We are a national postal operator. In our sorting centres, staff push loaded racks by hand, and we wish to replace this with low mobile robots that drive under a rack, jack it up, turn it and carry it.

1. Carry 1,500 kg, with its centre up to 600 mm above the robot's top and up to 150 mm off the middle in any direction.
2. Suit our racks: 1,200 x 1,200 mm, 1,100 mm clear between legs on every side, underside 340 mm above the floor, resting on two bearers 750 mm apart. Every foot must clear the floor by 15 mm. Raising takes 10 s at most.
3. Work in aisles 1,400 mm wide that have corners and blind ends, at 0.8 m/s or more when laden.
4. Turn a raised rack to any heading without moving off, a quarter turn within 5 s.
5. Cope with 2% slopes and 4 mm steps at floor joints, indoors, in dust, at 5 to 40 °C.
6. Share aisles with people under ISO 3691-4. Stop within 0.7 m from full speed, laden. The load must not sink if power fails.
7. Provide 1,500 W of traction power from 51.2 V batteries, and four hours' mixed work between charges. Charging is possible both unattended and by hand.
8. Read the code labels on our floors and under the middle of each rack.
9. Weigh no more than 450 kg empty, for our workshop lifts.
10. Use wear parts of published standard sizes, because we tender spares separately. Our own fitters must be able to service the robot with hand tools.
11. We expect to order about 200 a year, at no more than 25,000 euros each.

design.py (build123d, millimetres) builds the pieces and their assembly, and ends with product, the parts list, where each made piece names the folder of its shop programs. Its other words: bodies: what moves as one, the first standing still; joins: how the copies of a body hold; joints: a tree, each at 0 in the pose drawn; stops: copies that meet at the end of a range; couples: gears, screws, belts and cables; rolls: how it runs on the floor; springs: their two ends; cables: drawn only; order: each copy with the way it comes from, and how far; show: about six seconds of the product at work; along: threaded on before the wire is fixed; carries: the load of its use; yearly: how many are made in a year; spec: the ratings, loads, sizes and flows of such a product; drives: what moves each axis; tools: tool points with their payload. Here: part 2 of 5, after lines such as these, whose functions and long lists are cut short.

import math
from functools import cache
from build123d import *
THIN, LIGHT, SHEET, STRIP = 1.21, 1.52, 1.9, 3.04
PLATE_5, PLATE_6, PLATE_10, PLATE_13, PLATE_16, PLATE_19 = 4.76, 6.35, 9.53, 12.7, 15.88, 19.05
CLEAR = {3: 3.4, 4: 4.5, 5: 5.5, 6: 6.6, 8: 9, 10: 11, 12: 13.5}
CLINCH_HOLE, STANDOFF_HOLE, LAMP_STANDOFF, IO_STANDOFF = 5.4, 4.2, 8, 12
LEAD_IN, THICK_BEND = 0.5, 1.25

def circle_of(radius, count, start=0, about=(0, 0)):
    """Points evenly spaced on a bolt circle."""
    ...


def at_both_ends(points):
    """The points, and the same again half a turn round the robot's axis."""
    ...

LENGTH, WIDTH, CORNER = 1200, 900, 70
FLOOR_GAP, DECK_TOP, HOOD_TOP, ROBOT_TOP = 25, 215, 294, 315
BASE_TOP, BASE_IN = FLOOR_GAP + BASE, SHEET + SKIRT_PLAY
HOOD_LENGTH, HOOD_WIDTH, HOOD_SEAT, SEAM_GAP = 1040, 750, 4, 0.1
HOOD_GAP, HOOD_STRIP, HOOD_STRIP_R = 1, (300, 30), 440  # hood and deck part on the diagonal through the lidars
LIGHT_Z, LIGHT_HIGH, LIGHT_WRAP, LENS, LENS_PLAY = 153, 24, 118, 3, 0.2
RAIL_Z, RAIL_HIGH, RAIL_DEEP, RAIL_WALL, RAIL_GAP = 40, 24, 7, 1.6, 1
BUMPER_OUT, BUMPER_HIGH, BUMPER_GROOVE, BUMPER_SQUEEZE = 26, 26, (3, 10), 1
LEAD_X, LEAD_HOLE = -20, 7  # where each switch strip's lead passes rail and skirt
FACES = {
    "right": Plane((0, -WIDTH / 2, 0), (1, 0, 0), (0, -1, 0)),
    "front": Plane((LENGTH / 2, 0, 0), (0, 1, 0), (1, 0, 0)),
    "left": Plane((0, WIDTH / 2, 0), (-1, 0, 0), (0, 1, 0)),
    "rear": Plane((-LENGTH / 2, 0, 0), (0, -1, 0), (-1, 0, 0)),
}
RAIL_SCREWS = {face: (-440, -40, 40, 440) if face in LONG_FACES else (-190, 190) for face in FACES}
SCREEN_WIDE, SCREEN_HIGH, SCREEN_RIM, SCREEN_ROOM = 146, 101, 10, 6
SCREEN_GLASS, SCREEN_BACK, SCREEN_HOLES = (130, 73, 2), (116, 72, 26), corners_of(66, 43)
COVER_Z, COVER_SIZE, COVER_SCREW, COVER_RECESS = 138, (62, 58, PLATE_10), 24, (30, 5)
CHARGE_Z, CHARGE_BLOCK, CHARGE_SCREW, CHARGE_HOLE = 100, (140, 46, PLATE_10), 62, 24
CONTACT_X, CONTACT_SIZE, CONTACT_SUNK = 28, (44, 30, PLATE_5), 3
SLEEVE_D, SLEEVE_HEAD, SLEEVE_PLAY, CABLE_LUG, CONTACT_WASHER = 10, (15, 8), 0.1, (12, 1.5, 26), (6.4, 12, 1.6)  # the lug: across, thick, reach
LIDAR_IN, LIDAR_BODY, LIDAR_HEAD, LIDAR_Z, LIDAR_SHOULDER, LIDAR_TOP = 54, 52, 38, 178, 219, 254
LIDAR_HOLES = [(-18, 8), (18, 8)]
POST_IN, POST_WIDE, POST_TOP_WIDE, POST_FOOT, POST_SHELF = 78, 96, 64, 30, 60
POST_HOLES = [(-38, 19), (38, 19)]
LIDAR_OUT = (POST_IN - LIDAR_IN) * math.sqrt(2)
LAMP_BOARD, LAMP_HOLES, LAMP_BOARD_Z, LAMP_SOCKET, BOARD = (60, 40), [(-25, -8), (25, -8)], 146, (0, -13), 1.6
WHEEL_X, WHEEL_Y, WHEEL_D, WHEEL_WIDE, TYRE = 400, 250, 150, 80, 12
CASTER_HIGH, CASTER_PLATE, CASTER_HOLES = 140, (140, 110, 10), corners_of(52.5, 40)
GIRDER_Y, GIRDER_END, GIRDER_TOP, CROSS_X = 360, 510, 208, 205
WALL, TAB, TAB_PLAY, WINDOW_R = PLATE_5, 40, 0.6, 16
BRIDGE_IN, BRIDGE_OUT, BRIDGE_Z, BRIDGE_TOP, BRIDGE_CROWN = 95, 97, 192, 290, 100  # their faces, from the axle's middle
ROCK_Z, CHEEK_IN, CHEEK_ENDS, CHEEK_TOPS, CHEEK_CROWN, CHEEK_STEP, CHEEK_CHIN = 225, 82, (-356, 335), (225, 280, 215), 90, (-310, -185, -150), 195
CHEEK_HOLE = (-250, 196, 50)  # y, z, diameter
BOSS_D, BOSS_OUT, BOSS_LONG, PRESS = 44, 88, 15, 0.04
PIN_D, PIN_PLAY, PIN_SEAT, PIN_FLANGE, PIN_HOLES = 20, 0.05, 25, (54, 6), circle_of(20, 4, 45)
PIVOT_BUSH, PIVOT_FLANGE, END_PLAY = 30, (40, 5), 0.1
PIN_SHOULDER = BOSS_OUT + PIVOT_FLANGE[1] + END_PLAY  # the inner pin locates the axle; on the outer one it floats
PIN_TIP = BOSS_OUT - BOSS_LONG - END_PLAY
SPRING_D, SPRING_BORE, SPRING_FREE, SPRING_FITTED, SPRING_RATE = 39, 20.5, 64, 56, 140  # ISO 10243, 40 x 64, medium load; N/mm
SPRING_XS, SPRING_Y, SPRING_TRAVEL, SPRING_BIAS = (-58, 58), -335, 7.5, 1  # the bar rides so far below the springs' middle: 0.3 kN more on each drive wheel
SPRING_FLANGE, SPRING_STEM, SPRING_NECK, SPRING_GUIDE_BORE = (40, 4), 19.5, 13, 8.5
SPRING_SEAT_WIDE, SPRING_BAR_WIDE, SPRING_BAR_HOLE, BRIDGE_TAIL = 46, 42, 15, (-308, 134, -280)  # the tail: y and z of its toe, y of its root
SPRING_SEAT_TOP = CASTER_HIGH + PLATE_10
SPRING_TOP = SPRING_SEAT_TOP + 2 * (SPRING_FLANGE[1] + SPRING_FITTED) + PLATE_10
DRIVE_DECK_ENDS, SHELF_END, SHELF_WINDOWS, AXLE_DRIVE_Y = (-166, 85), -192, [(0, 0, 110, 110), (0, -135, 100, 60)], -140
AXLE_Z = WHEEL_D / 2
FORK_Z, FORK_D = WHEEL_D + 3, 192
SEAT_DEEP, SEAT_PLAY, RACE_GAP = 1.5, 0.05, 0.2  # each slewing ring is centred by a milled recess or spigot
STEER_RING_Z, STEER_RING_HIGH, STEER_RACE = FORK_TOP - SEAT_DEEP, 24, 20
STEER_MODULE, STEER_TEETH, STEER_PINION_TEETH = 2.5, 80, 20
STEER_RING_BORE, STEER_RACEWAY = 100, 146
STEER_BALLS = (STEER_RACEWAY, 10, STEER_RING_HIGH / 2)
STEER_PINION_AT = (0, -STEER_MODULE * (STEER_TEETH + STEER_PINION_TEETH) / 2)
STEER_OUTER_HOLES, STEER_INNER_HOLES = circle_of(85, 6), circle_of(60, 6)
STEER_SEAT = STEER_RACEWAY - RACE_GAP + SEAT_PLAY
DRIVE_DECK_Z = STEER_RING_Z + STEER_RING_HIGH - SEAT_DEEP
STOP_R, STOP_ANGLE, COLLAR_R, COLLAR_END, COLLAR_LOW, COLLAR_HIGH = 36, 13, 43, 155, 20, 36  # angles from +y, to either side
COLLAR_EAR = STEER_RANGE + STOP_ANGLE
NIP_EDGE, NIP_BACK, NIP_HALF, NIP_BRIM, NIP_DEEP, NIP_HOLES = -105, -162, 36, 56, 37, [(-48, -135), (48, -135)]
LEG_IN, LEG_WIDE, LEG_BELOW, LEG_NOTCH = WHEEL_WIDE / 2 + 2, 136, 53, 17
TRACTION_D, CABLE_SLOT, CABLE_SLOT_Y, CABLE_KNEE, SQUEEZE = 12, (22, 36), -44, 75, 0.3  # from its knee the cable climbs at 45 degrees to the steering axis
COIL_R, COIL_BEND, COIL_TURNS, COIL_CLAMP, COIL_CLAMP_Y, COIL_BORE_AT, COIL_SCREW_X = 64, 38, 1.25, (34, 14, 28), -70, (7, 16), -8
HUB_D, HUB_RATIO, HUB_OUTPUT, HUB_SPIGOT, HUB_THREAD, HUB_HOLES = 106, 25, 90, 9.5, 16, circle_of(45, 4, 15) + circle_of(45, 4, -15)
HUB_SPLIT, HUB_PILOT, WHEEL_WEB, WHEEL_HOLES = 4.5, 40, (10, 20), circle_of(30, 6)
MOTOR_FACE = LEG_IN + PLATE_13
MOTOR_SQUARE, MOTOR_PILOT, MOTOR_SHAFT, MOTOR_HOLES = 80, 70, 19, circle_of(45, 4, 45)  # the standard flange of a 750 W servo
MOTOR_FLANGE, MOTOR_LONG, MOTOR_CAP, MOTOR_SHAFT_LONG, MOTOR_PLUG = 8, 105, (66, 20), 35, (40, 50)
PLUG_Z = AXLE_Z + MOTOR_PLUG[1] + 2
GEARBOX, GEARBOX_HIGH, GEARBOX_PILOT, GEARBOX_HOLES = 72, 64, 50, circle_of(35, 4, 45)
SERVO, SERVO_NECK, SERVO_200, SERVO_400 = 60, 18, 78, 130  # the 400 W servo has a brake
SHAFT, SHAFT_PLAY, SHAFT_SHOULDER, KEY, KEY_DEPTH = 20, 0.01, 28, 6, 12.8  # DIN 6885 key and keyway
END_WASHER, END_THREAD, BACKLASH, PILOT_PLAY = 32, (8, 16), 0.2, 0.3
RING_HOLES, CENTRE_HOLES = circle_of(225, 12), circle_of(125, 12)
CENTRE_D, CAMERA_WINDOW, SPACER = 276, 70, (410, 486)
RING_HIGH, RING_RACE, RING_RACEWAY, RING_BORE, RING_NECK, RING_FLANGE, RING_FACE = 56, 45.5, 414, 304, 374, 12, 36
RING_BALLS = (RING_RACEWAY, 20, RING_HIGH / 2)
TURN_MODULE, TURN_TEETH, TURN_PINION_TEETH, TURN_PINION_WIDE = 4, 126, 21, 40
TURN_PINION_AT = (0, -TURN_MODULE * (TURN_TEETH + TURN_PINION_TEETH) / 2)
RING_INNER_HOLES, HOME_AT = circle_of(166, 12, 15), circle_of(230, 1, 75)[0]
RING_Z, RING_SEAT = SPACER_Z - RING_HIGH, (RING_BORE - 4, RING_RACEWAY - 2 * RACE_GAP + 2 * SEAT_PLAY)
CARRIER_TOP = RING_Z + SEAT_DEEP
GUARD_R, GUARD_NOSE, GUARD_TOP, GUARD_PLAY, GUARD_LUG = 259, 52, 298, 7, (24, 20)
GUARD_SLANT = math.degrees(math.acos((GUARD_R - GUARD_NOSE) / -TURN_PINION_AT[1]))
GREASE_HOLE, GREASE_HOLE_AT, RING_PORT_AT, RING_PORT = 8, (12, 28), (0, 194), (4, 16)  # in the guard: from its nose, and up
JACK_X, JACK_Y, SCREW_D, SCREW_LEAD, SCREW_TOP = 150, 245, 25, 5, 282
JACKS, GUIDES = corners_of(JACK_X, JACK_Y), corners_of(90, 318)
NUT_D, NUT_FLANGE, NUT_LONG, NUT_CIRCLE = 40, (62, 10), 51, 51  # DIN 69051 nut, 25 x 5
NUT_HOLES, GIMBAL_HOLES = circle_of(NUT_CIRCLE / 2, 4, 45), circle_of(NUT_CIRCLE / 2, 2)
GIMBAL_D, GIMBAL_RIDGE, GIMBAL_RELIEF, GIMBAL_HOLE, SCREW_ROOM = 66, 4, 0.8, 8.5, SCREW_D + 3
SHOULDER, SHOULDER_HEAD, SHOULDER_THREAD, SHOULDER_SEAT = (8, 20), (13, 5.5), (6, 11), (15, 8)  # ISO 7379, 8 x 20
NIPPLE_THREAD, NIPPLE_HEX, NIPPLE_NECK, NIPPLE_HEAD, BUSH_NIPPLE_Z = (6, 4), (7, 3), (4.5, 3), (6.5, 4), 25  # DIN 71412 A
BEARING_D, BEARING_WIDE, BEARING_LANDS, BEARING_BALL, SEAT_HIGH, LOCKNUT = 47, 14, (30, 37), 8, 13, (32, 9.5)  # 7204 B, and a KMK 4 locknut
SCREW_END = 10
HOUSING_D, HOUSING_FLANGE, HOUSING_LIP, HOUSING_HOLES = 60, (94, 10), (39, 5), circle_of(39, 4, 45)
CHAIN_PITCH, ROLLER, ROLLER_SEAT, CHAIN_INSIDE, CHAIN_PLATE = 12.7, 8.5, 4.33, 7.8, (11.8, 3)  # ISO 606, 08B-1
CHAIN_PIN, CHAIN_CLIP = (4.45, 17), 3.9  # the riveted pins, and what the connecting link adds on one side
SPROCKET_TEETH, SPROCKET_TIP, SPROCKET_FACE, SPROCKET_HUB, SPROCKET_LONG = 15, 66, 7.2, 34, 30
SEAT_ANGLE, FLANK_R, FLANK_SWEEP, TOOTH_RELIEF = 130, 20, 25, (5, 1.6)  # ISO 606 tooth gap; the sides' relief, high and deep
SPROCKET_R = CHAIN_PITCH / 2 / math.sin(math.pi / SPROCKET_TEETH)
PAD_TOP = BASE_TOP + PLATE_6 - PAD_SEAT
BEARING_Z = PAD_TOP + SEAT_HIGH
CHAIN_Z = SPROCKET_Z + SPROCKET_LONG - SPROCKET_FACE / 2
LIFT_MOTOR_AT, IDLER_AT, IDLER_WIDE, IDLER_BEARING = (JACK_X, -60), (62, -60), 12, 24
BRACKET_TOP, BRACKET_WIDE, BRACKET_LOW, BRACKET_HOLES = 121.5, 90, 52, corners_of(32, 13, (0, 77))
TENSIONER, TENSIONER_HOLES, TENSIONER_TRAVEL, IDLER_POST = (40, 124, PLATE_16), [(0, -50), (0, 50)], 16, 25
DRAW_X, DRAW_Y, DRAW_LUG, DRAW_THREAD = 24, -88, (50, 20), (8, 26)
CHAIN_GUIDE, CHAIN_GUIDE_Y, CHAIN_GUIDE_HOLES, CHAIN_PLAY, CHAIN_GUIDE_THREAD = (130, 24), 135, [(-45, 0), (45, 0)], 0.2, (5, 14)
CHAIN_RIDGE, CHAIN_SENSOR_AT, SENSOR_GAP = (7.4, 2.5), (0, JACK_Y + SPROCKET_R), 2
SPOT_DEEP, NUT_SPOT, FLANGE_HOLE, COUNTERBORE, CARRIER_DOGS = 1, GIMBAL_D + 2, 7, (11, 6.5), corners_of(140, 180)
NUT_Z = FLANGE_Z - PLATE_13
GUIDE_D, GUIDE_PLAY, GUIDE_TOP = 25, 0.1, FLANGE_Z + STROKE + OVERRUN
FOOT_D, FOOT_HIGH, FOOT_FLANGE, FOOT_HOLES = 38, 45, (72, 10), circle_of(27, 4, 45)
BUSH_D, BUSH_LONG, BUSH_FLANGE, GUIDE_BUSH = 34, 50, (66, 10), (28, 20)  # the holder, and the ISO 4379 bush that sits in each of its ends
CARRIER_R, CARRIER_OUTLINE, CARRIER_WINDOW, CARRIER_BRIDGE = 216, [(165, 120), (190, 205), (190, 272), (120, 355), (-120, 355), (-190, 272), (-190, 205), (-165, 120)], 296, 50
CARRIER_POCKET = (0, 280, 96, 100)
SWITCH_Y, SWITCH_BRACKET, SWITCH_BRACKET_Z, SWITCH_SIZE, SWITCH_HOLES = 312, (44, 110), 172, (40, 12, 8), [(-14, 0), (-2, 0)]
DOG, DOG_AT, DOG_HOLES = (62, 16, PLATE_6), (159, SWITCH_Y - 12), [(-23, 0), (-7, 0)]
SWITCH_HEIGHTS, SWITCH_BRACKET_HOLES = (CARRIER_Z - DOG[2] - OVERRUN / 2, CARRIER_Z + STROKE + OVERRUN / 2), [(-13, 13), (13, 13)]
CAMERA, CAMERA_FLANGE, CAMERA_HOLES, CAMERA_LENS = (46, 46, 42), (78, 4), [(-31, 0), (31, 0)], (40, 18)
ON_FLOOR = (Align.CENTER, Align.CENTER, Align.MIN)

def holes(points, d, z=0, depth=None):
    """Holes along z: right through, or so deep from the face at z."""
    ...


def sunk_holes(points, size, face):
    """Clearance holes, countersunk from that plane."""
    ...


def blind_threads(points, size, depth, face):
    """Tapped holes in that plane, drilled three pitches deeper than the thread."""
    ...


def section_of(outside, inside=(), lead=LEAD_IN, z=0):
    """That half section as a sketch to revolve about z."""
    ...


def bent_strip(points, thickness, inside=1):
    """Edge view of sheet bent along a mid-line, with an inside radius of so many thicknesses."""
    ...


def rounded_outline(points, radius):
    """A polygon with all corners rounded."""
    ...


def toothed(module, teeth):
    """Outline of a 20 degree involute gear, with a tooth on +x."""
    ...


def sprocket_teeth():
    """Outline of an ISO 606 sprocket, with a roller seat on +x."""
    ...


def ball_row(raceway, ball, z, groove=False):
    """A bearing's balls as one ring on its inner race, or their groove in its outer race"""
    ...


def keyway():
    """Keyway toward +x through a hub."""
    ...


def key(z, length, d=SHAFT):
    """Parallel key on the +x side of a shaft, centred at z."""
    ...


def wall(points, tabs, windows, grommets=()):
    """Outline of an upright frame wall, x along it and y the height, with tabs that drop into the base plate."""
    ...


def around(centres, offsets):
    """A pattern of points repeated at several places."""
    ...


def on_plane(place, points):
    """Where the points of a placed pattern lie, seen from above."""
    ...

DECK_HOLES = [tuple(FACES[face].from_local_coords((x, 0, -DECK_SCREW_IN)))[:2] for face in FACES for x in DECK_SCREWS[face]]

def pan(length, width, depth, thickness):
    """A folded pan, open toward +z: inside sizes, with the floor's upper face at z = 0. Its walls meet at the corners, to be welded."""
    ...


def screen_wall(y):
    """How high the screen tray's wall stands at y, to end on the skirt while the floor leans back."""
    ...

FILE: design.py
def make_screen_tray():
    half = (SCREEN_HIGH + SCREEN_ROOM) / 2
    with BuildPart() as tray:
        add(pan(SCREEN_WIDE + SCREEN_ROOM, 2 * half, screen_wall(half), THIN))
        with BuildSketch(Plane.YZ):
            low, high = screen_wall(-half - THIN), screen_wall(half)
            Polygon((-2 * half, low), (-half - THIN / 2, low), (-half, low), (-half, screen_wall(-half)), (half, high), (half, 2 * high), (-2 * half, 2 * high), align=None)
        extrude(amount=SCREEN_WIDE, both=True, mode=Mode.SUBTRACT)
        Box(SCREEN_BACK[0] + 1, SCREEN_BACK[1] + 1, 4 * THIN, mode=Mode.SUBTRACT)
        holes(SCREEN_HOLES, CLEAR[4])
    return tray.part


def pear(grow):
    """The outline round the slewing ring and its pinion, so much larger than the guard's inside."""
    with BuildSketch() as sketch:
        Circle(GUARD_R + grow)
        with Locations(TURN_PINION_AT):
            Circle(GUARD_NOSE + grow)
        sine, cosine = math.sin(math.radians(GUARD_SLANT)), math.cos(math.radians(GUARD_SLANT))
        flank = [((GUARD_NOSE + grow) * sine, TURN_PINION_AT[1] - (GUARD_NOSE + grow) * cosine), ((GUARD_R + grow) * sine, -(GUARD_R + grow) * cosine)]
        Polygon(*flank, *[(-x, y) for x, y in flank[::-1]], align=None)
    return sketch.sketch


HOOD_INSIDE = (HOOD_LENGTH - 2 * SHEET, HOOD_WIDTH - 2 * SHEET, HOOD_TOP - DECK_TOP - SHEET)
HOOD_FLAT = (HOOD_LENGTH / 2 - 2 * SHEET, HOOD_WIDTH / 2 - 2 * SHEET)  # where the roof's bends begin
HOOD_SEAM = math.degrees(math.atan2(*HOOD_FLAT[::-1]))


def hood_half(turn):
    """Two walls of the upper band and the roof between them, drawn open side up. With its half of the deck it slides out
    over its corner from under the top plate, at any height of the lift. turn: where the gear guard's nose lies."""
    (a, b), x, y = HOOD_FLAT, HOOD_INSIDE[0] / 2, HOOD_INSIDE[1] / 2
    long_end = [(x - HOOD_GAP, -WIDTH), (x - HOOD_GAP, -y), (a - HOOD_GAP, -y), (a - HOOD_GAP, -b)]
    short_end = [(-a, b - HOOD_GAP), (-x, b - HOOD_GAP), (-x, y - HOOD_GAP), (-LENGTH, y - HOOD_GAP)]
    with BuildPart() as hood:
        add(pan(*HOOD_INSIDE, SHEET))
        with BuildSketch():
            Polygon(*long_end, *short_end, (-LENGTH, -WIDTH), align=None)
            add(pear(GUARD_PLAY), rotation=turn, mode=Mode.SUBTRACT)
        extrude(amount=HOOD_TOP, both=True, mode=Mode.INTERSECT)
    return hood.part


def make_hood():
    return hood_half(0)


def make_far_hood():
    return hood_half(180)


def make_hood_strip():
    """Welded under one end of each half's seam; the other half slides onto it"""
    with BuildPart() as strip:
        with BuildSketch():
            RectangleRounded(*HOOD_STRIP, 8)
        extrude(amount=SHEET)
    return strip.part


def make_deck():
    """One of two like halves."""
    with BuildPart() as deck:
        with BuildSketch():
            RectangleRounded(LENGTH, WIDTH, CORNER)
            RectangleRounded(HOOD_LENGTH - 2 * HOOD_SEAT, HOOD_WIDTH - 2 * HOOD_SEAT, 2, mode=Mode.SUBTRACT)
            with Locations(*at_both_ends([(LENGTH / 2 - LIDAR_IN, WIDTH / 2 - LIDAR_IN)])):
                RectangleRounded(LIDAR_BODY + 2, LIDAR_BODY + 2, 6, rotation=45, mode=Mode.SUBTRACT)
            with Locations(Rot(0, 0, HOOD_SEAM) * Pos(0, -HOOD_GAP / 2)):
                Rectangle(2 * LENGTH, LENGTH, align=(Align.CENTER, Align.MIN), mode=Mode.SUBTRACT)
        extrude(amount=SHEET)
        holes(DECK_HOLES, CLEAR[4])
    return deck.part


def make_lens():
    """Flush with the skirt, around the centre of the corner's radius."""
    leg = LIGHT_WRAP - CORNER - LENS_PLAY
    with BuildPart() as lens:
        with BuildSketch():
            with Locations((-CORNER, -CORNER)):
                RectangleRounded(4 * CORNER, 4 * CORNER, CORNER)
                RectangleRounded(4 * CORNER - 2 * LENS, 4 * CORNER - 2 * LENS, CORNER - LENS, mode=Mode.SUBTRACT)
            with Locations((-leg, -leg)):
                Rectangle(2 * CORNER, 2 * CORNER, align=Align.MIN, mode=Mode.INTERSECT)
        extrude(amount=LIGHT_HIGH / 2 - LENS_PLAY, both=True)
    return lens.part


def round_one_end(section, start):
    """A section (out from the skirt, up) swept round the front half of the robot, from x = start."""
    with BuildPart() as swept:
        with BuildLine() as path:
            FilletPolyline((start, -WIDTH / 2), (LENGTH / 2, -WIDTH / 2), (LENGTH / 2, WIDTH / 2), (start, WIDTH / 2), radius=CORNER)
        sweep(Plane((start, -WIDTH / 2, 0), (0, -1, 0), (-1, 0, 0)) * section, path.wire())
    return swept.part


RAIL_SECTION = [(x, side * y) for side in (-1, 1) for x, y in [(0, RAIL_HIGH / 2), (RAIL_DEEP, RAIL_HIGH / 2), (RAIL_DEEP, RAIL_HIGH / 2 - RAIL_WALL), (RAIL_WALL, RAIL_HIGH / 2 - RAIL_WALL)][::-side]]
RAIL_SCREW_PLACES = [FACES[face].location * Pos(x, RAIL_Z) for face in FACES for x in RAIL_SCREWS[face]]
LEAD_PLACES = [FACES[face].location * Pos(LEAD_X, RAIL_Z) for face in ("left", "right")]


def make_bumper_rail():
    with BuildPart() as rail:
        with BuildSketch(mode=Mode.PRIVATE) as section:
            Polygon(*RAIL_SECTION, align=None)
        add(round_one_end(section.sketch, RAIL_GAP))
        with Locations(*[Pos(0, 0, -RAIL_Z) * place for place in RAIL_SCREW_PLACES if place.position.X > 0]):
            Hole(CLEAR[4] / 2, 2 * RAIL_WALL)
        with Locations(Pos(0, 0, -RAIL_Z) * LEAD_PLACES[0]):
            Hole(LEAD_HOLE / 2, 2 * RAIL_WALL)
    return rail.part


def make_bumper():
    """Bought safety edge: a hollow rubber nose with a switch strip, on a foot that is pressed into its rail.
    The front and the rear one meet in the middle of each long side."""
    with BuildPart() as bumper:
        with BuildSketch(mode=Mode.PRIVATE) as section:
            with Locations((RAIL_DEEP, 0)):
                Rectangle(BUMPER_OUT - RAIL_DEEP, BUMPER_HIGH, align=(Align.MIN, Align.CENTER))
            fillet(section.vertices().group_by(Axis.X)[-1], 12)
            with Locations((RAIL_WALL, 0)):
                Rectangle(RAIL_DEEP - RAIL_WALL, RAIL_HIGH - 2 * RAIL_WALL + BUMPER_SQUEEZE, align=(Align.MIN, Align.CENTER))
                Rectangle(2 * BUMPER_GROOVE[0], BUMPER_GROOVE[1], mode=Mode.SUBTRACT)
            with Locations((16, 0)):
                RectangleRounded(12, 18, 5, mode=Mode.SUBTRACT)
        add(round_one_end(section.sketch, RAIL_GAP))
    return bumper.part


POST_HIGH = LIDAR_Z - BASE_TOP
POST_LINE = [(POST_FOOT, STRIP / 2), (-STRIP / 2, STRIP / 2), (-STRIP / 2, POST_HIGH - STRIP / 2), (POST_SHELF, POST_HIGH - STRIP / 2)]
POST_TAPER = [(POST_WIDE / 2, 20), (POST_TOP_WIDE / 2, 70)]


def make_corner_post():
    """Its web's outer face is y = 0; it carries a lamp board, and at two corners a lidar"""
    with BuildPart() as post:
        extrude(Plane.YZ * bent_strip(POST_LINE, STRIP), amount=POST_WIDE / 2, both=True)
        with BuildSketch(Plane.XZ):
            half = [(POST_WIDE / 2, -1), *POST_TAPER, (POST_TOP_WIDE / 2, POST_HIGH + 1)]
            Polygon(*half, *[(-x, z) for x, z in half[::-1]], align=None)
        extrude(amount=2 * POST_SHELF, both=True, mode=Mode.INTERSECT)
        holes(POST_HOLES, CLEAR[6], 0, 2 * STRIP)
        holes(around([(0, LIDAR_OUT)], LIDAR_HOLES), CLEAR[4], POST_HIGH, 2 * STRIP)
        with Locations(*[Plane.XZ * Pos(x, LAMP_BOARD_Z - BASE_TOP + y) for x, y in LAMP_HOLES]):
            Hole(STANDOFF_HOLE / 2)
    return post.part


def make_service_cover():
    with BuildPart() as cover:
        with BuildSketch():
            RectangleRounded(*COVER_SIZE[:2], 3)
        extrude(amount=COVER_SIZE[2])
        holes([(0, 0)], COVER_RECESS[0], 0, COVER_RECESS[1])
        sunk_holes([(-COVER_SCREW, 0), (COVER_SCREW, 0)], 4, Plane.XY.offset(COVER_SIZE[2]))
    return cover.part


def make_charge_block():
    with BuildPart() as block:
        with BuildSketch():
            RectangleRounded(*CHARGE_BLOCK[:2], 6)
        extrude(amount=CHARGE_BLOCK[2])
        with BuildSketch(Plane.XY.offset(CHARGE_BLOCK[2])):
            with Locations((-CONTACT_X, 0), (CONTACT_X, 0)):
                RectangleRounded(CONTACT_SIZE[0] + 0.4, CONTACT_SIZE[1] + 0.4, 5.2)
        extrude(amount=-CONTACT_SUNK, mode=Mode.SUBTRACT)
        holes([(-CONTACT_X, 0), (CONTACT_X, 0)], SLEEVE_D + 2 * SLEEVE_PLAY)
        sunk_holes([(-CHARGE_SCREW, 0), (CHARGE_SCREW, 0)], 4, Plane.XY.offset(CHARGE_BLOCK[2]))
    return block.part


def make_charge_contact():
    with BuildPart() as contact:
        with BuildSketch():
            RectangleRounded(*CONTACT_SIZE[:2], 5)
        extrude(amount=CONTACT_SIZE[2])
        sunk_holes([(0, 0)], 6, Plane.XY.offset(CONTACT_SIZE[2]))
    return contact.part


SLEEVE_STEPS = [SLEEVE_HEAD, (SLEEVE_D, CHARGE_BLOCK[2] - CONTACT_SUNK + SLEEVE_PLAY)], [(CLEAR[6], SLEEVE_HEAD[1] + CHARGE_BLOCK[2] - CONTACT_SUNK + SLEEVE_PLAY)]


def make_contact_sleeve():
    """Carries the current and the screw's preload from contact to lug, so that no plastic is clamped"""
    with BuildPart() as sleeve:
        revolve(section_of(*SLEEVE_STEPS, lead=0.3))
    return sleeve.part


def make_cable_lug():
    """Bought ring lug, with its barrel toward +y"""
    across, thick, reach = CABLE_LUG
    with BuildPart() as lug:
        with BuildSketch():
            Circle(across / 2)
            Rectangle(8, reach / 2 + 1, align=(Align.CENTER, Align.MIN))
        extrude(amount=thick)
        with Locations(Plane.XZ.offset(-reach) * Pos(0, 4)):
            Cylinder(4.2, reach / 2, align=ON_FLOOR)
        holes([(0, 0)], CONTACT_WASHER[0])
    return lug.part


# ---------------------------------------------------------------- axles and drive modules


def make_axle_cheek():
    """x runs along the axle from its pivot toward the drive wheel, y is the height."""
    (caster_end, drive_end), (low, crown, high) = CHEEK_ENDS, CHEEK_TOPS
    bottom = [(caster_end, CHEEK_CHIN), (CHEEK_STEP[0], SPRING_SEAT_TOP + 2 * SPRING_TRAVEL), *zip(CHEEK_STEP, (CASTER_HIGH, CASTER_HIGH, DRIVE_DECK_Z)), (drive_end, DRIVE_DECK_Z)]
    with BuildPart() as cheek:
        with BuildSketch():
            Polygon(*bottom, (drive_end, high), (CHEEK_CROWN, crown), (-CHEEK_CROWN, crown), (caster_end, low), align=None)
        extrude(amount=WALL)
        holes([(0, ROCK_Z)], BOSS_D + TAB_PLAY / 2)
        holes([CHEEK_HOLE[:2]], CHEEK_HOLE[2])
    return cheek.part


def make_drive_deck():
    """Around the steering axis. The ring's recess and the gearbox's seat are cut in one set-up of the welded axle, and fix the mesh."""
    near, far = DRIVE_DECK_ENDS
    with BuildPart() as deck:
        with BuildSketch():
            with Locations((0, near)):
                Rectangle(2 * CHEEK_IN, far - near, align=(Align.CENTER, Align.MIN))
            with BuildSketch(mode=Mode.SUBTRACT):
                Circle(STEER_RING_BORE / 2)
                flanks = [circle_of(r, 1, 90 + side * STOP_ANGLE)[0] for r, side in ((STOP_R, -1), (STEER_RING_BORE, -1), (STEER_RING_BORE, 1), (STOP_R, 1))]
                Polygon(*flanks, align=None, mode=Mode.SUBTRACT)  # the tongue that stops the steering
        extrude(amount=PLATE_13)
        holes([(0, 0)], STEER_SEAT, 0, SEAT_DEEP)
        holes(STEER_INNER_HOLES, CLEAR[8])
        holes([STEER_PINION_AT], GEARBOX_PILOT)
        sunk_holes([(x, -y) for x, y in around([STEER_PINION_AT], GEARBOX_HOLES)], 6, Plane((0, 0, 0), (1, 0, 0), (0, 0, -1)))
        holes(NIP_HOLES + [(COIL_R - COIL_BORE_AT[0] + COIL_SCREW_X, COIL_CLAMP_Y)], 4)
    return deck.part


def make_axle_shelf():
    """The axle's web, around its pivot; the wheel's servo drive stands on it."""
    with BuildPart() as shelf:
        with BuildSketch():
            with Locations((0, SHELF_END)):
                Rectangle(2 * CHEEK_IN, WHEEL_Y + DRIVE_DECK_ENDS[0] - SHELF_END, align=(Align.CENTER, Align.MIN))
            for x, y, width, length in SHELF_WINDOWS:
                with Locations((x, y)):
                    RectangleRounded(width, length, WINDOW_R, mode=Mode.SUBTRACT)
        extrude(amount=WALL)
        holes(around([(0, AXLE_DRIVE_Y)], unit_holes("Servo drive")), 4)
    return shelf.part


def make_caster_deck():
    """Around the caster's swivel axis."""
    with BuildPart() as deck:
        with BuildSketch():
            Rectangle(2 * CHEEK_IN, CASTER_PLATE[1] + 10)
            Circle(30, mode=Mode.SUBTRACT)
        extrude(amount=PLATE_10)
        holes(CASTER_HOLES, 10)
    return deck.part


BOSS_STEPS = [(BOSS_D, BOSS_LONG)], [(PIVOT_BUSH, BOSS_LONG)]
PIN_LONG = BRIDGE_IN + PLATE_6 - PIN_TIP
PIN_STEPS = [(PIN_D - PIN_PLAY, PIN_SHOULDER - PIN_TIP), (PIN_SEAT - PIN_PLAY, BRIDGE_IN + PLATE_6 - PIN_SHOULDER), PIN_FLANGE]
SPRING_GUIDE_STEPS = [SPRING_FLANGE, (SPRING_STEM, SPRING_FITTED - SPRING_TRAVEL), (SPRING_NECK, SPRING_TRAVEL + PLATE_10 / 2)], [(SPRING_GUIDE_BORE, (SPRING_TOP - SPRING_SEAT_TOP) / 2)]


def make_axle_boss():
    """Bored in line through both cheeks of the welded axle."""
    with BuildPart() as boss:
        revolve(section_of(*BOSS_STEPS))
    return boss.part


def make_pivot_bush():
    with BuildPart() as bush:
        revolve(section_of([(PIVOT_BUSH + PRESS, BOSS_LONG), PIVOT_FLANGE], [(PIN_D, BOSS_LONG + PIVOT_FLANGE[1])]))
    return bush.part


def make_pivot_pin():
    with BuildPart() as pin:
        revolve(section_of(PIN_STEPS))
        blind_threads([(0, 0)], *END_THREAD, -Plane.XY)
        holes(PIN_HOLES, CLEAR[6])
    return pin.part


def make_spring_bar():
    """Joins the cheeks beyond the caster, and rides between two springs below and two above."""
    with BuildPart() as bar:
        Box(2 * CHEEK_IN, SPRING_BAR_WIDE, PLATE_10, align=ON_FLOOR)
        holes([(x, 0) for x in SPRING_XS], SPRING_BAR_HOLE)
    return bar.part


def make_spring_guide():
    """Two stand neck to neck on one screw, which draws the springs to their fitted length. Their shoulders stop the spring bar
    when the drive wheel has risen 4.7 mm or fallen 6.2."""
    with BuildPart() as guide:
        revolve(section_of(*SPRING_GUIDE_STEPS))
    return guide.part


def make_axle_spring(length):
    """Bought die spring, as a tube of its fitted length; it presses with about 1.1 kN there, and with 0.1 and 2.1 kN at the stops."""
    with BuildPart() as spring:
        revolve(section_of([(SPRING_D, length)], [(SPRING_BORE, length)], lead=0))
    return spring.part


NIP_LINE = [(side * x, z) for side in (-1, 1) for x, z in [(NIP_BRIM, -LIGHT / 2), (NIP_HALF, -LIGHT / 2), (NIP_HALF, -NIP_DEEP)][::-side]]
NIP_END_LINE = [(NIP_EDGE, -NIP_DEEP), (NIP_BACK, -NIP_DEEP), (NIP_BACK, -LIGHT)]


def make_pinion_guard():
    """Three walls and a floor round the steering pinion; z = 0 is the drive deck's underside."""
    bend = 1.5 * LIGHT
    with BuildPart() as guard:
        extrude(Plane.XZ.offset(-NIP_EDGE) * bent_strip(NIP_LINE, LIGHT), amount=NIP_EDGE - NIP_BACK - bend, dir=(0, -1, 0))
        extrude(Plane.YZ * bent_strip(NIP_END_LINE, LIGHT), amount=NIP_HALF - bend, both=True)
        holes(NIP_HOLES, CLEAR[4])
    return guard.part


def make_coil_clamp():
    """Bought; the cable runs along y. Its two halves and their rubber lining are drawn as one block"""
    with BuildPart() as clamp:
        Box(*COIL_CLAMP, align=ON_FLOOR)
        with Locations(Plane.XZ * Pos(*COIL_BORE_AT)):
            Hole(TRACTION_D / 2 + 0.1)
        holes([(COIL_SCREW_X, 0)], CLEAR[4])
    return clamp.part


def make_end_washer():
    with BuildPart() as washer:
        Cylinder(END_WASHER / 2, PLATE_5, align=ON_FLOOR)
        Hole(CLEAR[8] / 2)
    return washer.part


def make_fork_plate():
    """Faced after welding, which leaves a spigot for the steering gear's bore."""
    with BuildPart() as plate:
        revolve(section_of([(FORK_D, PLATE_10 - SEAT_DEEP), (STEER_RACEWAY - SEAT_PLAY, SEAT_DEEP)], lead=0))
        with BuildSketch():
            with Locations((0, CABLE_SLOT_Y)):
                RectangleRounded(*CABLE_SLOT, 8)
        extrude(amount=PLATE_10, mode=Mode.SUBTRACT)
        holes(STEER_OUTER_HOLES, CLEAR[8])
    return plate.part


def make_fork_grommet():
    """Bought split strain relief, squeezed into the fork plate's slot: it grips the traction cable, so that the motor's plug takes no pull."""
    with BuildPart() as grommet:
        with BuildSketch():
            with Locations((0, CABLE_SLOT_Y)):
                RectangleRounded(*[size + SQUEEZE for size in CABLE_SLOT], 8 + SQUEEZE / 2)
        extrude(amount=PLATE_10)
        with Locations(Pos(0, -CABLE_KNEE, PLUG_Z - FORK_Z) * Rot(-45, 0, 0)):
            Cylinder(TRACTION_D / 2 + 0.1, CABLE_KNEE, align=ON_FLOOR, mode=Mode.SUBTRACT)
    return grommet.part


def make_stop_collar():
    """Stands on the fork plate, open toward the cable; its two ears meet the drive deck's tongue."""
    with BuildPart() as collar:
        for start, end, high in ((-COLLAR_END, COLLAR_END, COLLAR_LOW), (-COLLAR_END, -COLLAR_EAR, COLLAR_HIGH), (COLLAR_EAR, COLLAR_END, COLLAR_HIGH)):
            with BuildSketch(Plane.XZ.rotated((0, 0, 90 + start))):
                with Locations((COLLAR_R, 0)):
                    Rectangle(PLATE_5, high, align=Align.MIN)
            revolve(revolution_arc=end - start)
    return collar.part


def make_fork_leg():
    """Around the wheel's axis. One bore centres the hub from the wheel's side and the motor from the other."""
    top = FORK_Z - AXLE_Z
    half = [(LEG_WIDE / 2 - 26, -LEG_BELOW), (LEG_WIDE / 2, -LEG_BELOW + 10), (LEG_WIDE / 2, top)]
    with BuildPart() as leg:
        with BuildSketch():
            Polygon(*half, *[(-x, y) for x, y in half[::-1]], align=None)
            with Locations((0, top)):
                RectangleRounded(CABLE_SLOT[0] + 2, 2 * LEG_NOTCH, 8, mode=Mode.SUBTRACT)
        extrude(amount=PLATE_13)
        holes([(0, 0)], MOTOR_PILOT)
        chamfer(leg.edges().filter_by(GeomType.CIRCLE).sort_by(SortBy.RADIUS)[-2:], LEAD_IN)
        sunk_holes(HUB_HOLES, 6, Plane.XY.offset(PLATE_13))
        holes(MOTOR_HOLES, 6)
    return leg.part


def make_steering_ring():
    """Bought slewing ring, inner race; z = 0 is the outer race's lower face."""
    with BuildPart() as race:
        revolve(section_of([(STEER_RACEWAY - RACE_GAP, STEER_RACE)], [(STEER_RING_BORE, STEER_RACE)], z=STEER_RING_HIGH - STEER_RACE))
        ball_row(*STEER_BALLS)
        holes(STEER_INNER_HOLES, 8)
    return race.part


def make_steering_gear():
    """Bought slewing ring, toothed outer race."""
    with BuildPart() as race:
        extrude(toothed(STEER_MODULE, STEER_TEETH), amount=STEER_RACE, dir=(0, 0, 1))
        revolve(section_of([(STEER_MODULE * (STEER_TEETH + 4), STEER_RACE)], [(STEER_RACEWAY, STEER_RACE)]), mode=Mode.INTERSECT)
        ball_row(*STEER_BALLS, groove=True)
        holes(STEER_OUTER_HOLES, 8)
    return race.part


def pinion(module, teeth, width):
    with BuildPart() as gear:
        with BuildSketch() as outline:
            add(toothed(module, teeth))
            fillet(outline.vertices().group_by(lambda corner: round(math.hypot(corner.X, corner.Y), 2))[0], 0.47 * module)  # the root that a hob leaves
        extrude(amount=width)
        revolve(section_of([(module * (teeth + 2) + 2, width)], [(SHAFT, width)]), mode=Mode.INTERSECT)
        keyway()
    return gear.part


def make_steering_pinion():
    return pinion(STEER_MODULE, STEER_PINION_TEETH, STEER_RACE)


def make_hub_reducer():
    """Bought 25:1 planetary wheel hub; z runs along the axle from the wheel's middle toward the motor."""
    with BuildPart() as housing:
        revolve(section_of([(HUB_D, LEG_IN - HUB_SPLIT), (MOTOR_PILOT - 0.02, HUB_SPIGOT)], z=HUB_SPLIT))
        holes([(0, 0)], 30)
        holes([(0, 0)], 36, HUB_SPLIT, 10)
        holes(HUB_HOLES, 6, LEG_IN, HUB_THREAD)
    return housing.part

def make_hub_input():
    with BuildPart() as sleeve:
        length = MOTOR_FACE - 4 - HUB_SPLIT
        revolve(section_of([(35.9, 9.9), (29.9, length - 9.9)], [(0, length - MOTOR_SHAFT_LONG + 3), (MOTOR_SHAFT, MOTOR_SHAFT_LONG - 3)], z=HUB_SPLIT))
        with Locations((0, 0, MOTOR_FACE - MOTOR_SHAFT_LONG)):
            Box(KEY_DEPTH - 0.5, KEY, MOTOR_SHAFT_LONG, align=(Align.MIN, Align.CENTER, Align.MIN), mode=Mode.SUBTRACT)
    return sleeve.part


def make_hub_output():
    with BuildPart() as flange:
        revolve(section_of([(HUB_PILOT - 0.02, 6), (HUB_OUTPUT, WHEEL_WEB[0] + HUB_SPLIT - 0.1)], z=-WHEEL_WEB[0] - 6))
        holes(WHEEL_HOLES, 8, -WHEEL_WEB[0], 13)
    return flange.part


def make_wheel_centre():
    """Bought drive wheel, its iron centre."""
    with BuildPart() as centre:
        side = WHEEL_WIDE / 2
        revolve(section_of([(WHEEL_D - 2 * TYRE, WHEEL_WIDE)], [(112, side - WHEEL_WEB[1]), (HUB_PILOT, WHEEL_WEB[1] - WHEEL_WEB[0]), (112, side + WHEEL_WEB[0])], z=-side))
        holes(WHEEL_HOLES, CLEAR[8])
    return centre.part


def make_tyre():
    with BuildPart() as tyre:
        revolve(section_of([(WHEEL_D, WHEEL_WIDE)], [(WHEEL_D - 2 * TYRE, WHEEL_WIDE)], lead=0, z=-WHEEL_WIDE / 2))
        fillet(tyre.edges().filter_by(GeomType.CIRCLE).sort_by(SortBy.RADIUS)[-2:], 4)
    return tyre.part


def make_traction_motor():
    """Bought 750 W servo, with brake and encoder under the cap; z = 0 is its flange face."""
    with BuildPart() as motor:
        with BuildSketch():
            RectangleRounded(MOTOR_SQUARE, MOTOR_SQUARE, 4)
        extrude(amount=MOTOR_FLANGE)
        with BuildSketch(Plane.XY.offset(MOTOR_FLANGE)) as body:
            Rectangle(MOTOR_SQUARE, MOTOR_SQUARE)
            chamfer(body.vertices(), 25)
        extrude(amount=MOTOR_LONG - MOTOR_FLANGE)
        revolve(section_of([(MOTOR_PILOT - 0.02, 4)], z=-2.5))
        revolve(section_of([(MOTOR_CAP[0], MOTOR_CAP[1] + 4)], z=MOTOR_LONG - 4, lead=3))
        with Locations((0, MOTOR_PLUG[1] - 2, MOTOR_PLUG[0])):
            Box(26, 18, 26, align=ON_FLOOR)
        holes([(0, 0)], MOTOR_SHAFT + 1.1, 0, MOTOR_LONG)
        holes(MOTOR_HOLES, CLEAR[6])
    return motor.part


def make_traction_rotor():
    with BuildPart() as rotor:
        revolve(section_of([(MOTOR_SHAFT - SHAFT_PLAY, MOTOR_SHAFT_LONG - 2.5), (MOTOR_SHAFT + 1, MOTOR_LONG + 2.4)], z=-MOTOR_SHAFT_LONG))
        key(-20, 25, MOTOR_SHAFT)
    return rotor.part


def make_gearbox():
    """Bought right-angle reducer: z = 0 is its mounting face, the output points to -z, the motor lies toward +y."""
    with BuildPart() as box:
        with BuildSketch():
            RectangleRounded(GEARBOX, GEARBOX, 8)
        extrude(amount=GEARBOX_HIGH)
        with Locations((0, GEARBOX / 2, GEARBOX_HIGH / 2)):
            Box(SERVO, SERVO_NECK, SERVO, align=(Align.CENTER, Align.MIN, Align.CENTER))
        revolve(section_of([(GEARBOX_PILOT - 0.02, 6)], z=-4))
        holes([(0, 0)], SHAFT_SHOULDER + 0.1, 0, GEARBOX_HIGH - 8)
        holes(GEARBOX_HOLES, 6, 0, 14)
    return box.part


def make_servo(length):
    """The gear motor's 60 mm servo, placed as its reducer, with a power and an encoder plug in its tail."""
    with BuildPart() as servo:
        flange = Plane((0, GEARBOX / 2 + SERVO_NECK, GEARBOX_HIGH / 2), (1, 0, 0), (0, 1, 0))
        with BuildSketch(flange) as body:
            Rectangle(SERVO, SERVO)
            chamfer(body.vertices(), 9)
        extrude(amount=length - 22)
        with Locations(flange.offset(length - 22)):
            Cylinder(SERVO / 2 - 3, 16, align=ON_FLOOR)
            with GridLocations(20, 0, 2, 1):
                Cylinder(7, 22, align=ON_FLOOR)
    return servo.part


def make_output_shaft(neck, seat):
    """The gear motor's keyed output: a shoulder so far from the mounting face, then the seat, tapped M8 in its end."""
    with BuildPart() as shaft:
        revolve(section_of([(SHAFT - SHAFT_PLAY, seat - LEAD_IN), (SHAFT_SHOULDER, neck + GEARBOX_HIGH - 8.1)], z=-neck - seat + LEAD_IN))
        key(-neck - seat / 2, seat - 4)
        holes([(0, 0)], 8, -neck - seat + LEAD_IN, 15)
    return shaft.part


# ---------------------------------------------------------------- lift

HOUSING_HIGH = SEAT_HIGH + 2 * BEARING_WIDE + HOUSING_LIP[1]
HOUSING_STEPS = [HOUSING_FLANGE, (HOUSING_D, HOUSING_HIGH - HOUSING_FLANGE[1])], [(BEARING_D, HOUSING_HIGH - HOUSING_LIP[1]), HOUSING_LIP]
SEAT_STEPS = [(BEARING_D - 0.1, SEAT_HIGH)], [(HOUSING_LIP[0], SEAT_HIGH)]
SPROCKET_BACK = SPROCKET_LONG - SPROCKET_FACE
SPROCKET_OUTLINE = [
    (SPROCKET_HUB / 2 - LEAD_IN, 0), (SPROCKET_HUB / 2, LEAD_IN), (SPROCKET_HUB / 2, SPROCKET_BACK),
    (SPROCKET_TIP / 2 - TOOTH_RELIEF[0], SPROCKET_BACK), (SPROCKET_TIP / 2, SPROCKET_BACK + TOOTH_RELIEF[1]),
    (SPROCKET_TIP / 2, SPROCKET_LONG - TOOTH_RELIEF[1]), (SPROCKET_TIP / 2 - TOOTH_RELIEF[0], SPROCKET_LONG),
    (SHAFT / 2 + LEAD_IN, SPROCKET_LONG), (SHAFT / 2, SPROCKET_LONG - LEAD_IN), (SHAFT / 2, LEAD_IN), (SHAFT / 2 + LEAD_IN, 0),
]
GUIDE_STEPS = [(GUIDE_D - GUIDE_PLAY, GUIDE_TOP - PAD_TOP)]
FOOT_STEPS = [FOOT_FLANGE, (FOOT_D, FOOT_HIGH - FOOT_FLANGE[1])], [(GUIDE_D - GUIDE_PLAY + SEAT_PLAY, FOOT_HIGH)]
HOLDER_STEPS = [(BUSH_D, BUSH_LONG - BUSH_FLANGE[1]), BUSH_FLANGE], [GUIDE_BUSH, (GUIDE_D + 1, BUSH_LONG - 2 * GUIDE_BUSH[1]), GUIDE_BUSH]
NUT_PORT, BUSH_PORT = (Pos(0, d / 2, z) * Rot(-90, 0, 0) for d, z in ((NUT_FLANGE[0], -NUT_FLANGE[1] / 2), (BUSH_D, BUSH_NIPPLE_Z)))
IDLER_POST_HIGH = CHAIN_Z - IDLER_WIDE / 2 - BASE_TOP - TENSIONER[2]
IDLER_POST_STEPS = [(IDLER_POST, IDLER_POST_HIGH - 4), (IDLER_BEARING - 4, 4)], [(12.5, IDLER_POST_HIGH)]


def make_jack_housing():
    with BuildPart() as housing:
        revolve(section_of(*HOUSING_STEPS))
        holes(HOUSING_HOLES, 6)
    return housing.part


def make_bearing_seat():
    with BuildPart() as seat:
        revolve(section_of(*SEAT_STEPS))
    return seat.part


def make_bearing_ring(bore, outside):
    with BuildPart() as race:
        revolve(section_of([(outside, BEARING_WIDE)], [(bore, BEARING_WIDE)]))
        ball_row(sum(BEARING_LANDS) / 2, BEARING_BALL, BEARING_WIDE / 2, groove=outside == BEARING_D)
    return race.part


def make_locknut():
    with BuildPart() as nut:
        revolve(section_of([LOCKNUT], [(SHAFT, LOCKNUT[1])]))
        with PolarLocations(LOCKNUT[0] / 2, 4):
            Box(4, 4, 3 * LOCKNUT[1], mode=Mode.SUBTRACT)
    return nut.part


def make_ball_screw():
    """Bought with its end machined; z = 0 is the lower bearing's lower face."""
    with BuildPart() as screw:
        journal = 2 * BEARING_WIDE + SPROCKET_LONG
        revolve(section_of([(SHAFT - SHAFT_PLAY, journal + SCREW_END), (SCREW_D, SCREW_TOP - BEARING_Z - journal)], z=-SCREW_END))
        key(journal - SPROCKET_LONG / 2, SPROCKET_LONG - 5)
    return screw.part


def make_ball_nut():
    """z = 0 is the flange's face."""
    with BuildPart() as nut:
        revolve(section_of([(NUT_D, NUT_LONG - NUT_FLANGE[1]), NUT_FLANGE], [(SCREW_D + 0.1, NUT_LONG)], z=-NUT_LONG))
        holes(NUT_HOLES, 6)
        with Locations(NUT_PORT):
            Hole(NIPPLE_THREAD[0] / 2, 2 * NIPPLE_THREAD[1])
    return nut.part


def make_nut_gimbal():
    """Rocks on the nut about x and under the carrier about y. However the carrier bends, the thrust stays within the ridges' width:
    8 Nm on the nut at most under 4.1 kN, which tilts it 0.2 mrad on its screw."""
    with BuildPart() as gimbal:
        Cylinder(GIMBAL_D / 2, PLATE_13, align=ON_FLOOR)
        for z, turn in ((0, 0), (PLATE_13, 90)):
            with Locations(*[Rot(0, 0, turn) * Pos(0, side * (GIMBAL_D + GIMBAL_RIDGE) / 2, z) for side in (-1, 1)]):
                Box(2 * GIMBAL_D, GIMBAL_D, 2 * GIMBAL_RELIEF, mode=Mode.SUBTRACT)
        holes([(0, 0)], SCREW_ROOM)
        holes(GIMBAL_HOLES, GIMBAL_HOLE)
    return gimbal.part


def make_sprocket():
    with BuildPart() as sprocket:
        with BuildSketch(Plane.XZ):
            Polygon(*SPROCKET_OUTLINE, align=None)
        revolve()
        with BuildSketch(Plane.XY.offset(SPROCKET_LONG)):
            Circle(SPROCKET_TIP)
            add(sprocket_teeth(), mode=Mode.SUBTRACT)
        extrude(amount=-SPROCKET_LONG, mode=Mode.SUBTRACT)
        keyway()
    return sprocket.part


def make_idler_sprocket():
    with BuildPart() as idler:
        extrude(sprocket_teeth(), amount=SPROCKET_FACE / 2, both=True)
        Cylinder(20, IDLER_WIDE - 1)
        Hole(IDLER_BEARING / 2 + 0.05)
    return idler.part


def make_idler_bearing():
    with BuildPart() as race:
        revolve(section_of([(IDLER_BEARING, IDLER_WIDE)], [(12.1, IDLER_WIDE)], z=-IDLER_WIDE / 2))
    return race.part


def make_idler_post():
    with BuildPart() as post:
        revolve(section_of(*IDLER_POST_STEPS))
    return post.part


def make_tensioner_plate():
    with BuildPart() as plate:
        with BuildSketch():
            RectangleRounded(*TENSIONER[:2], 6)
        extrude(amount=TENSIONER[2])
        holes([(0, 0)], 12)
        holes(TENSIONER_HOLES, 6)
        blind_threads([(0, 0)], *DRAW_THREAD, Plane((-TENSIONER[0] / 2, DRAW_Y - IDLER_AT[1], TENSIONER[2] / 2), z_dir=(-1, 0, 0)))
    return plate.part


def make_draw_lug():
    """The draw screw's head bears on it: the screw sets the chain's tension, and keeps the tensioner from slipping back."""
    half, top = DRAW_LUG[0] / 2, BASE_TOP + DRAW_LUG[1]
    with BuildPart() as lug:
        extrude(wall([(-half, BASE_TOP), (half, BASE_TOP), (half, top), (-half, top)], [0], ()), amount=WALL)
        holes([(0, BASE_TOP + TENSIONER[2] / 2)], CLEAR[8])
    return lug.part


def make_chain_guide():
    """Bought T-rail, with its back at z = 0 against a cross wall. Its ridge runs on the rollers between the inner plates and keeps a long span
    in the sprockets' plane; the pins' ends and the connecting link pass in the open."""
    reach = CROSS_X - JACK_X - SPROCKET_R - ROLLER / 2 - CHAIN_PLAY
    with BuildPart() as guide:
        for width, depth in ((CHAIN_GUIDE[1], reach - CHAIN_RIDGE[1]), (CHAIN_RIDGE[0], reach)):
            Box(CHAIN_GUIDE[0], width, depth, align=(Align.CENTER, Align.CENTER, Align.MAX))
        holes(CHAIN_GUIDE_HOLES, CHAIN_GUIDE_THREAD[0], 0, CHAIN_GUIDE_THREAD[1])
    return guide.part


# The chain's way, anticlockwise; the idler presses on its back
CHAIN_WHEELS = [(JACKS[0], 1), (JACKS[1], 1), (JACKS[2], 1), (JACKS[3], 1), (IDLER_AT, -1), (LIFT_MOTOR_AT, 1)]


def chain_way():
    """For each wheel: its centre, its sense, and the angles at which the chain meets and leaves it."""
    headings = []
    for (a, here), (b, there) in zip(CHAIN_WHEELS, CHAIN_WHEELS[1:] + CHAIN_WHEELS[:1]):
        span = Vector(b) - Vector(a)
        headings.append(math.degrees(math.atan2(span.Y, span.X) + math.asin((here - there) * SPROCKET_R / span.length)))
    way = []
    for k, (centre, sense) in enumerate(CHAIN_WHEELS):
        meets = headings[k - 1] - 90 * sense
        way.append((Vector(centre), sense, meets, meets + sense * ((sense * (headings[k] - headings[k - 1])) % 360)))
    return way


def on_wheel(centre, angle, radius=SPROCKET_R):
    return centre + Vector(radius, 0).rotate(Axis.Z, angle)


@cache
def chain_rollers():
    """The rollers' centres, and for each wheel the angle of a roller seated on it."""
    way, tooth = chain_way(), 360 / SPROCKET_TEETH
    spans = [(on_wheel(a[0], a[3]), on_wheel(b[0], b[2])) for a, b in zip(way, way[1:] + way[:1])]
    wrapped, free = sum(abs(w[3] - w[2]) for w in way) / tooth, sum((b - a).length for a, b in spans)
    pitch = free / (2 * round((wrapped + free / CHAIN_PITCH) / 2) - wrapped)
    rollers, seated, lead = [], [], 0.5
    for (centre, sense, meets, leaves), (a, b) in zip(way, spans):
        seated.append(meets + sense * lead * tooth)
        for count, place in ((abs(leaves - meets) / tooth, lambda n: on_wheel(centre, meets + sense * n * tooth)), ((b - a).length / pitch, lambda n: a + (b - a).normalized() * n * pitch)):
            while lead < count:
                rollers.append(place(lead))
                lead += 1
            lead -= count
    return rollers, seated


def make_chain():
    """Rollers and pins between two rows of side plates, each row drawn as one band; the first two pins are the connecting link's,
    which goes in from above, with its clip below"""
    way, loops = chain_way(), []
    for out in (CHAIN_PLATE[0] / 2, -CHAIN_PLATE[0] / 2):
        arcs = [[on_wheel(centre, angle, SPROCKET_R + sense * out) for angle in (meets, (meets + leaves) / 2, leaves)] for centre, sense, meets, leaves in way]
        loops.append(Wire([Edge.make_three_point_arc(*arc) for arc in arcs] + [Edge.make_line(a[2], b[0]) for a, b in zip(arcs, arcs[1:] + arcs[:1])]))
    with BuildPart() as chain:
        for side in (-1, 1):
            extrude(Pos(0, 0, side * CHAIN_INSIDE / 2) * Face(loops[0], loops[1:]), amount=CHAIN_PLATE[1], dir=(0, 0, side))
        with Locations(*chain_rollers()[0]):
            Cylinder(ROLLER / 2, CHAIN_INSIDE + 1)
            Cylinder(CHAIN_PIN[0] / 2, CHAIN_PIN[1])
        with Locations(*chain_rollers()[0][:2]):
            Cylinder(CHAIN_PIN[0] / 2, CHAIN_PIN[1] / 2 + CHAIN_CLIP, align=(Align.CENTER, Align.CENTER, Align.MAX))
    return chain.part


BRACKET_BACK = CROSS_X - LIFT_MOTOR_AT[0] - PLATE_6 / 2
BRACKET_LINE = [(-GEARBOX / 2 - 4, -PLATE_6 / 2), (BRACKET_BACK, -PLATE_6 / 2), (BRACKET_BACK, BRACKET_LOW - BRACKET_TOP)]


def make_lift_bracket():
    """Around the lift motor's axis, with its seat at z = 0. The chain runs under the motor's screws, so they lie flush."""
    with BuildPart() as bracket:
        extrude(Plane.XZ * bent_strip(BRACKET_LINE, PLATE_6, THICK_BEND), amount=BRACKET_WIDE / 2, both=True)
        holes([(0, 0)], GEARBOX_PILOT + PILOT_PLAY)
        sunk_holes(GEARBOX_HOLES, 6, -Plane.XY.offset(-PLATE_6))
        with Locations(*[Plane.YZ * Pos(y, z - BRACKET_TOP) for y, z in BRACKET_HOLES]):
            Hole(3)
    return bracket.part


def make_guide_post():
    with BuildPart() as post:
        revolve(section_of(GUIDE_STEPS, lead=1))
        blind_threads([(0, 0)], *END_THREAD, Plane.XY.offset(GUIDE_TOP - PAD_TOP))
        blind_threads([(0, 0)], *END_THREAD, -Plane.XY)
    return post.part


def make_guide_foot():
    with BuildPart() as foot:
        revolve(section_of(*FOOT_STEPS))
        holes(FOOT_HOLES, 6)
    return foot.part


def make_bush_holder():
    """Two bushes are pressed in from its ends, against the land between them; the nipple feeds grease into that gap."""
    with BuildPart() as holder:
        revolve(section_of(*HOLDER_STEPS, lead=0.3))
        holes(FOOT_HOLES, 6)
        with Locations(BUSH_PORT):
            Hole(NIPPLE_THREAD[0] / 2, BUSH_D / 2)
    return holder.part


def make_guide_bush():
    with BuildPart() as bush:
        revolve(section_of([(GUIDE_BUSH[0] + PRESS, GUIDE_BUSH[1])], [(GUIDE_D, GUIDE_BUSH[1])], lead=0.3))
    return bush.part


LUG_PLACES = [Rot(0, 0, turn) * Pos(GUARD_R - GUARD_LUG[1] / 2, along) for turn, along in ((56, 0), (124, 0), (GUARD_SLANT - 90, -122), (-90 - GUARD_SLANT, 122))]
GIMBALS = [Pos(x, y, NUT_Z) * Rot(0, 0, math.copysign(45, -x * y)) for x, y in JACKS]
FLANGE_HOLES, SHOULDER_HOLES = around(GUIDES, FOOT_HOLES), [point for gimbal in GIMBALS for point in on_plane(gimbal, GIMBAL_HOLES)]


def make_carrier():
    """The ring's recess and the gearbox's seat are cut in one set-up, and fix the mesh. Underneath, recesses centre the bush holders;
    the gimbals have play in theirs. Two shoulder screws keep each ball nut from turning and leave it free to tilt."""
    with BuildPart() as carrier:
        with BuildSketch():
            add(rounded_outline(CARRIER_OUTLINE + [(-x, -y) for x, y in CARRIER_OUTLINE], 20))
            Circle(CARRIER_R)
            with BuildSketch(mode=Mode.SUBTRACT) as windows:
                Circle(CARRIER_WINDOW / 2)
                Rectangle(CARRIER_WINDOW, CARRIER_BRIDGE, mode=Mode.SUBTRACT)
                fillet(windows.vertices(), 8)
            with Locations(CARRIER_POCKET[:2]):
                RectangleRounded(*CARRIER_POCKET[2:], WINDOW_R, mode=Mode.SUBTRACT)
        extrude(amount=PLATE_16)
        holes(JACKS, SCREW_ROOM)
        holes(GUIDES, END_WASHER + 2)
        revolve(section_of([(RING_SEAT[1], SEAT_DEEP)], [(RING_SEAT[0], SEAT_DEEP)], lead=0, z=PLATE_16 - SEAT_DEEP), mode=Mode.SUBTRACT)
        holes(JACKS, NUT_SPOT, 0, SPOT_DEEP)
        holes(GUIDES, BUSH_FLANGE[0] + SEAT_PLAY, 0, SPOT_DEEP)
        holes([TURN_PINION_AT], GEARBOX_PILOT)
        holes(CARRIER_DOGS, CLEAR[8])  # it is screwed to the machine's table here
        with Locations(*[(x, y, PLATE_16) for x, y in FLANGE_HOLES]):
            CounterBoreHole(FLANGE_HOLE / 2, COUNTERBORE[0] / 2, COUNTERBORE[1])
        with Locations(*[(x, y, PLATE_16) for x, y in SHOULDER_HOLES]):
            CounterBoreHole(CLEAR[8] / 2, SHOULDER_SEAT[0] / 2, SHOULDER_SEAT[1])
        sunk_holes(around([TURN_PINION_AT], GEARBOX_HOLES), 6, Plane.XY.offset(PLATE_16))
        holes(RING_INNER_HOLES, 10)
        holes([HOME_AT], 12)
        holes([on_plane(lug, [(0, 0)])[0] for lug in LUG_PLACES] + [RING_PORT_AT], 6)
        holes(CAMERA_HOLES + around([DOG_AT], DOG_HOLES), 4)
    return carrier.part


def make_switch_dog():
    """Its tip is set 2 mm off the limit switches, and trips each midway between the stroke's end and the hard stop."""
    with BuildPart() as dog:
        with BuildSketch():
            RectangleRounded(*DOG[:2], 2)
            with Locations(*DOG_HOLES):
                SlotCenterToCenter(3, CLEAR[4], mode=Mode.SUBTRACT)
        extrude(amount=DOG[2])
    return dog.part


def make_switch_bracket():
    with BuildPart() as bracket:
        with BuildSketch():
            RectangleRounded(*SWITCH_BRACKET, 4, align=(Align.CENTER, Align.MIN))
            with Locations(*SWITCH_BRACKET_HOLES):
                SlotCenterToCenter(8, CLEAR[4], rotation=90, mode=Mode.SUBTRACT)
        extrude(amount=PLATE_5)
        holes(around([(0, z - SWITCH_BRACKET_Z) for z in SWITCH_HEIGHTS], SWITCH_HOLES), 3)
    return bracket.part


def make_limit_switch():
    with BuildPart() as switch:
        with BuildSketch():
            Rectangle(*SWITCH_SIZE[:2])
            with Locations(*SWITCH_HOLES):
                SlotCenterToCenter(3, CLEAR[3], rotation=90, mode=Mode.SUBTRACT)
        extrude(amount=SWITCH_SIZE[2])
    return switch.part


# ---------------------------------------------------------------- turntable


def make_slewing_ring():
    """Bought slewing ring, inner race, with a grease port in its underside"""
    with BuildPart() as race:
        revolve(section_of([(RING_RACEWAY - 2 * RACE_GAP, RING_RACE)], [(RING_BORE, RING_FLANGE), (RING_NECK, RING_RACE - RING_FLANGE)]))
        ball_row(*RING_BALLS)
        holes(RING_INNER_HOLES, CLEAR[10])
        holes([RING_PORT_AT], RING_PORT[0], 0, RING_PORT[1])
    return race.part


def make_ring_gear():
    """Bought slewing ring, toothed outer race, with a blind hole underneath for the home sensor"""
    with BuildPart() as race:
        extrude(Pos(0, 0, RING_HIGH - RING_RACE) * toothed(TURN_MODULE, TURN_TEETH), amount=RING_FACE, dir=(0, 0, 1))
        revolve(section_of([(SPACER[1], RING_RACE)], z=RING_HIGH - RING_RACE))
        holes([(0, 0)], RING_RACEWAY)
        ball_row(*RING_BALLS, groove=True)
        holes(RING_HOLES, 10, RING_HIGH, 22)
        holes([HOME_AT], 14, RING_HIGH - RING_RACE, 6)
    return race.part


def make_turntable_pinion():
    return pinion(TURN_MODULE, TURN_PINION_TEETH, TURN_PINION_WIDE)


GUARD_PORT = Pos(*TURN_PINION_AT) * Rot(0, 0, GUARD_SLANT - 90) * Pos(GUARD_NOSE, *GREASE_HOLE_AT) * Rot(0, 90, 0)


def make_gear_guard():
    """The teeth are greased through the hole beside the pinion, which stands above the hood when the lift is up."""
    with BuildPart() as guard:
        with BuildSketch():
            add(pear(LIGHT))
            add(pear(0), mode=Mode.SUBTRACT)
        extrude(amount=GUARD_TOP - CARRIER_TOP)
        with Locations(GUARD_PORT):
            Hole(GREASE_HOLE / 2, 2 * LIGHT)
    return guard.part


def make_guard_lug():
    with BuildPart() as lug:
        with BuildSketch():
            Rectangle(*GUARD_LUG[::-1])
            with Locations((GUARD_LUG[1] / 2 - GUARD_R, 0)):
                Circle(GUARD_R, mode=Mode.INTERSECT)
        extrude(amount=STRIP)
        Hole(CLEAR[6] / 2)
    return lug.part


def make_plate_spacer():
    """Anodised, and the top plate is left bare over it: no paint lies in the joint to creep. The class 10.9 screws are drawn to 30 kN."""
    with BuildPart() as spacer:
        revolve(section_of([(SPACER[1], PLATE_19)], [(SPACER[0], PLATE_19)], lead=0))
        holes(RING_HOLES, CLEAR[10])
    return spacer.part
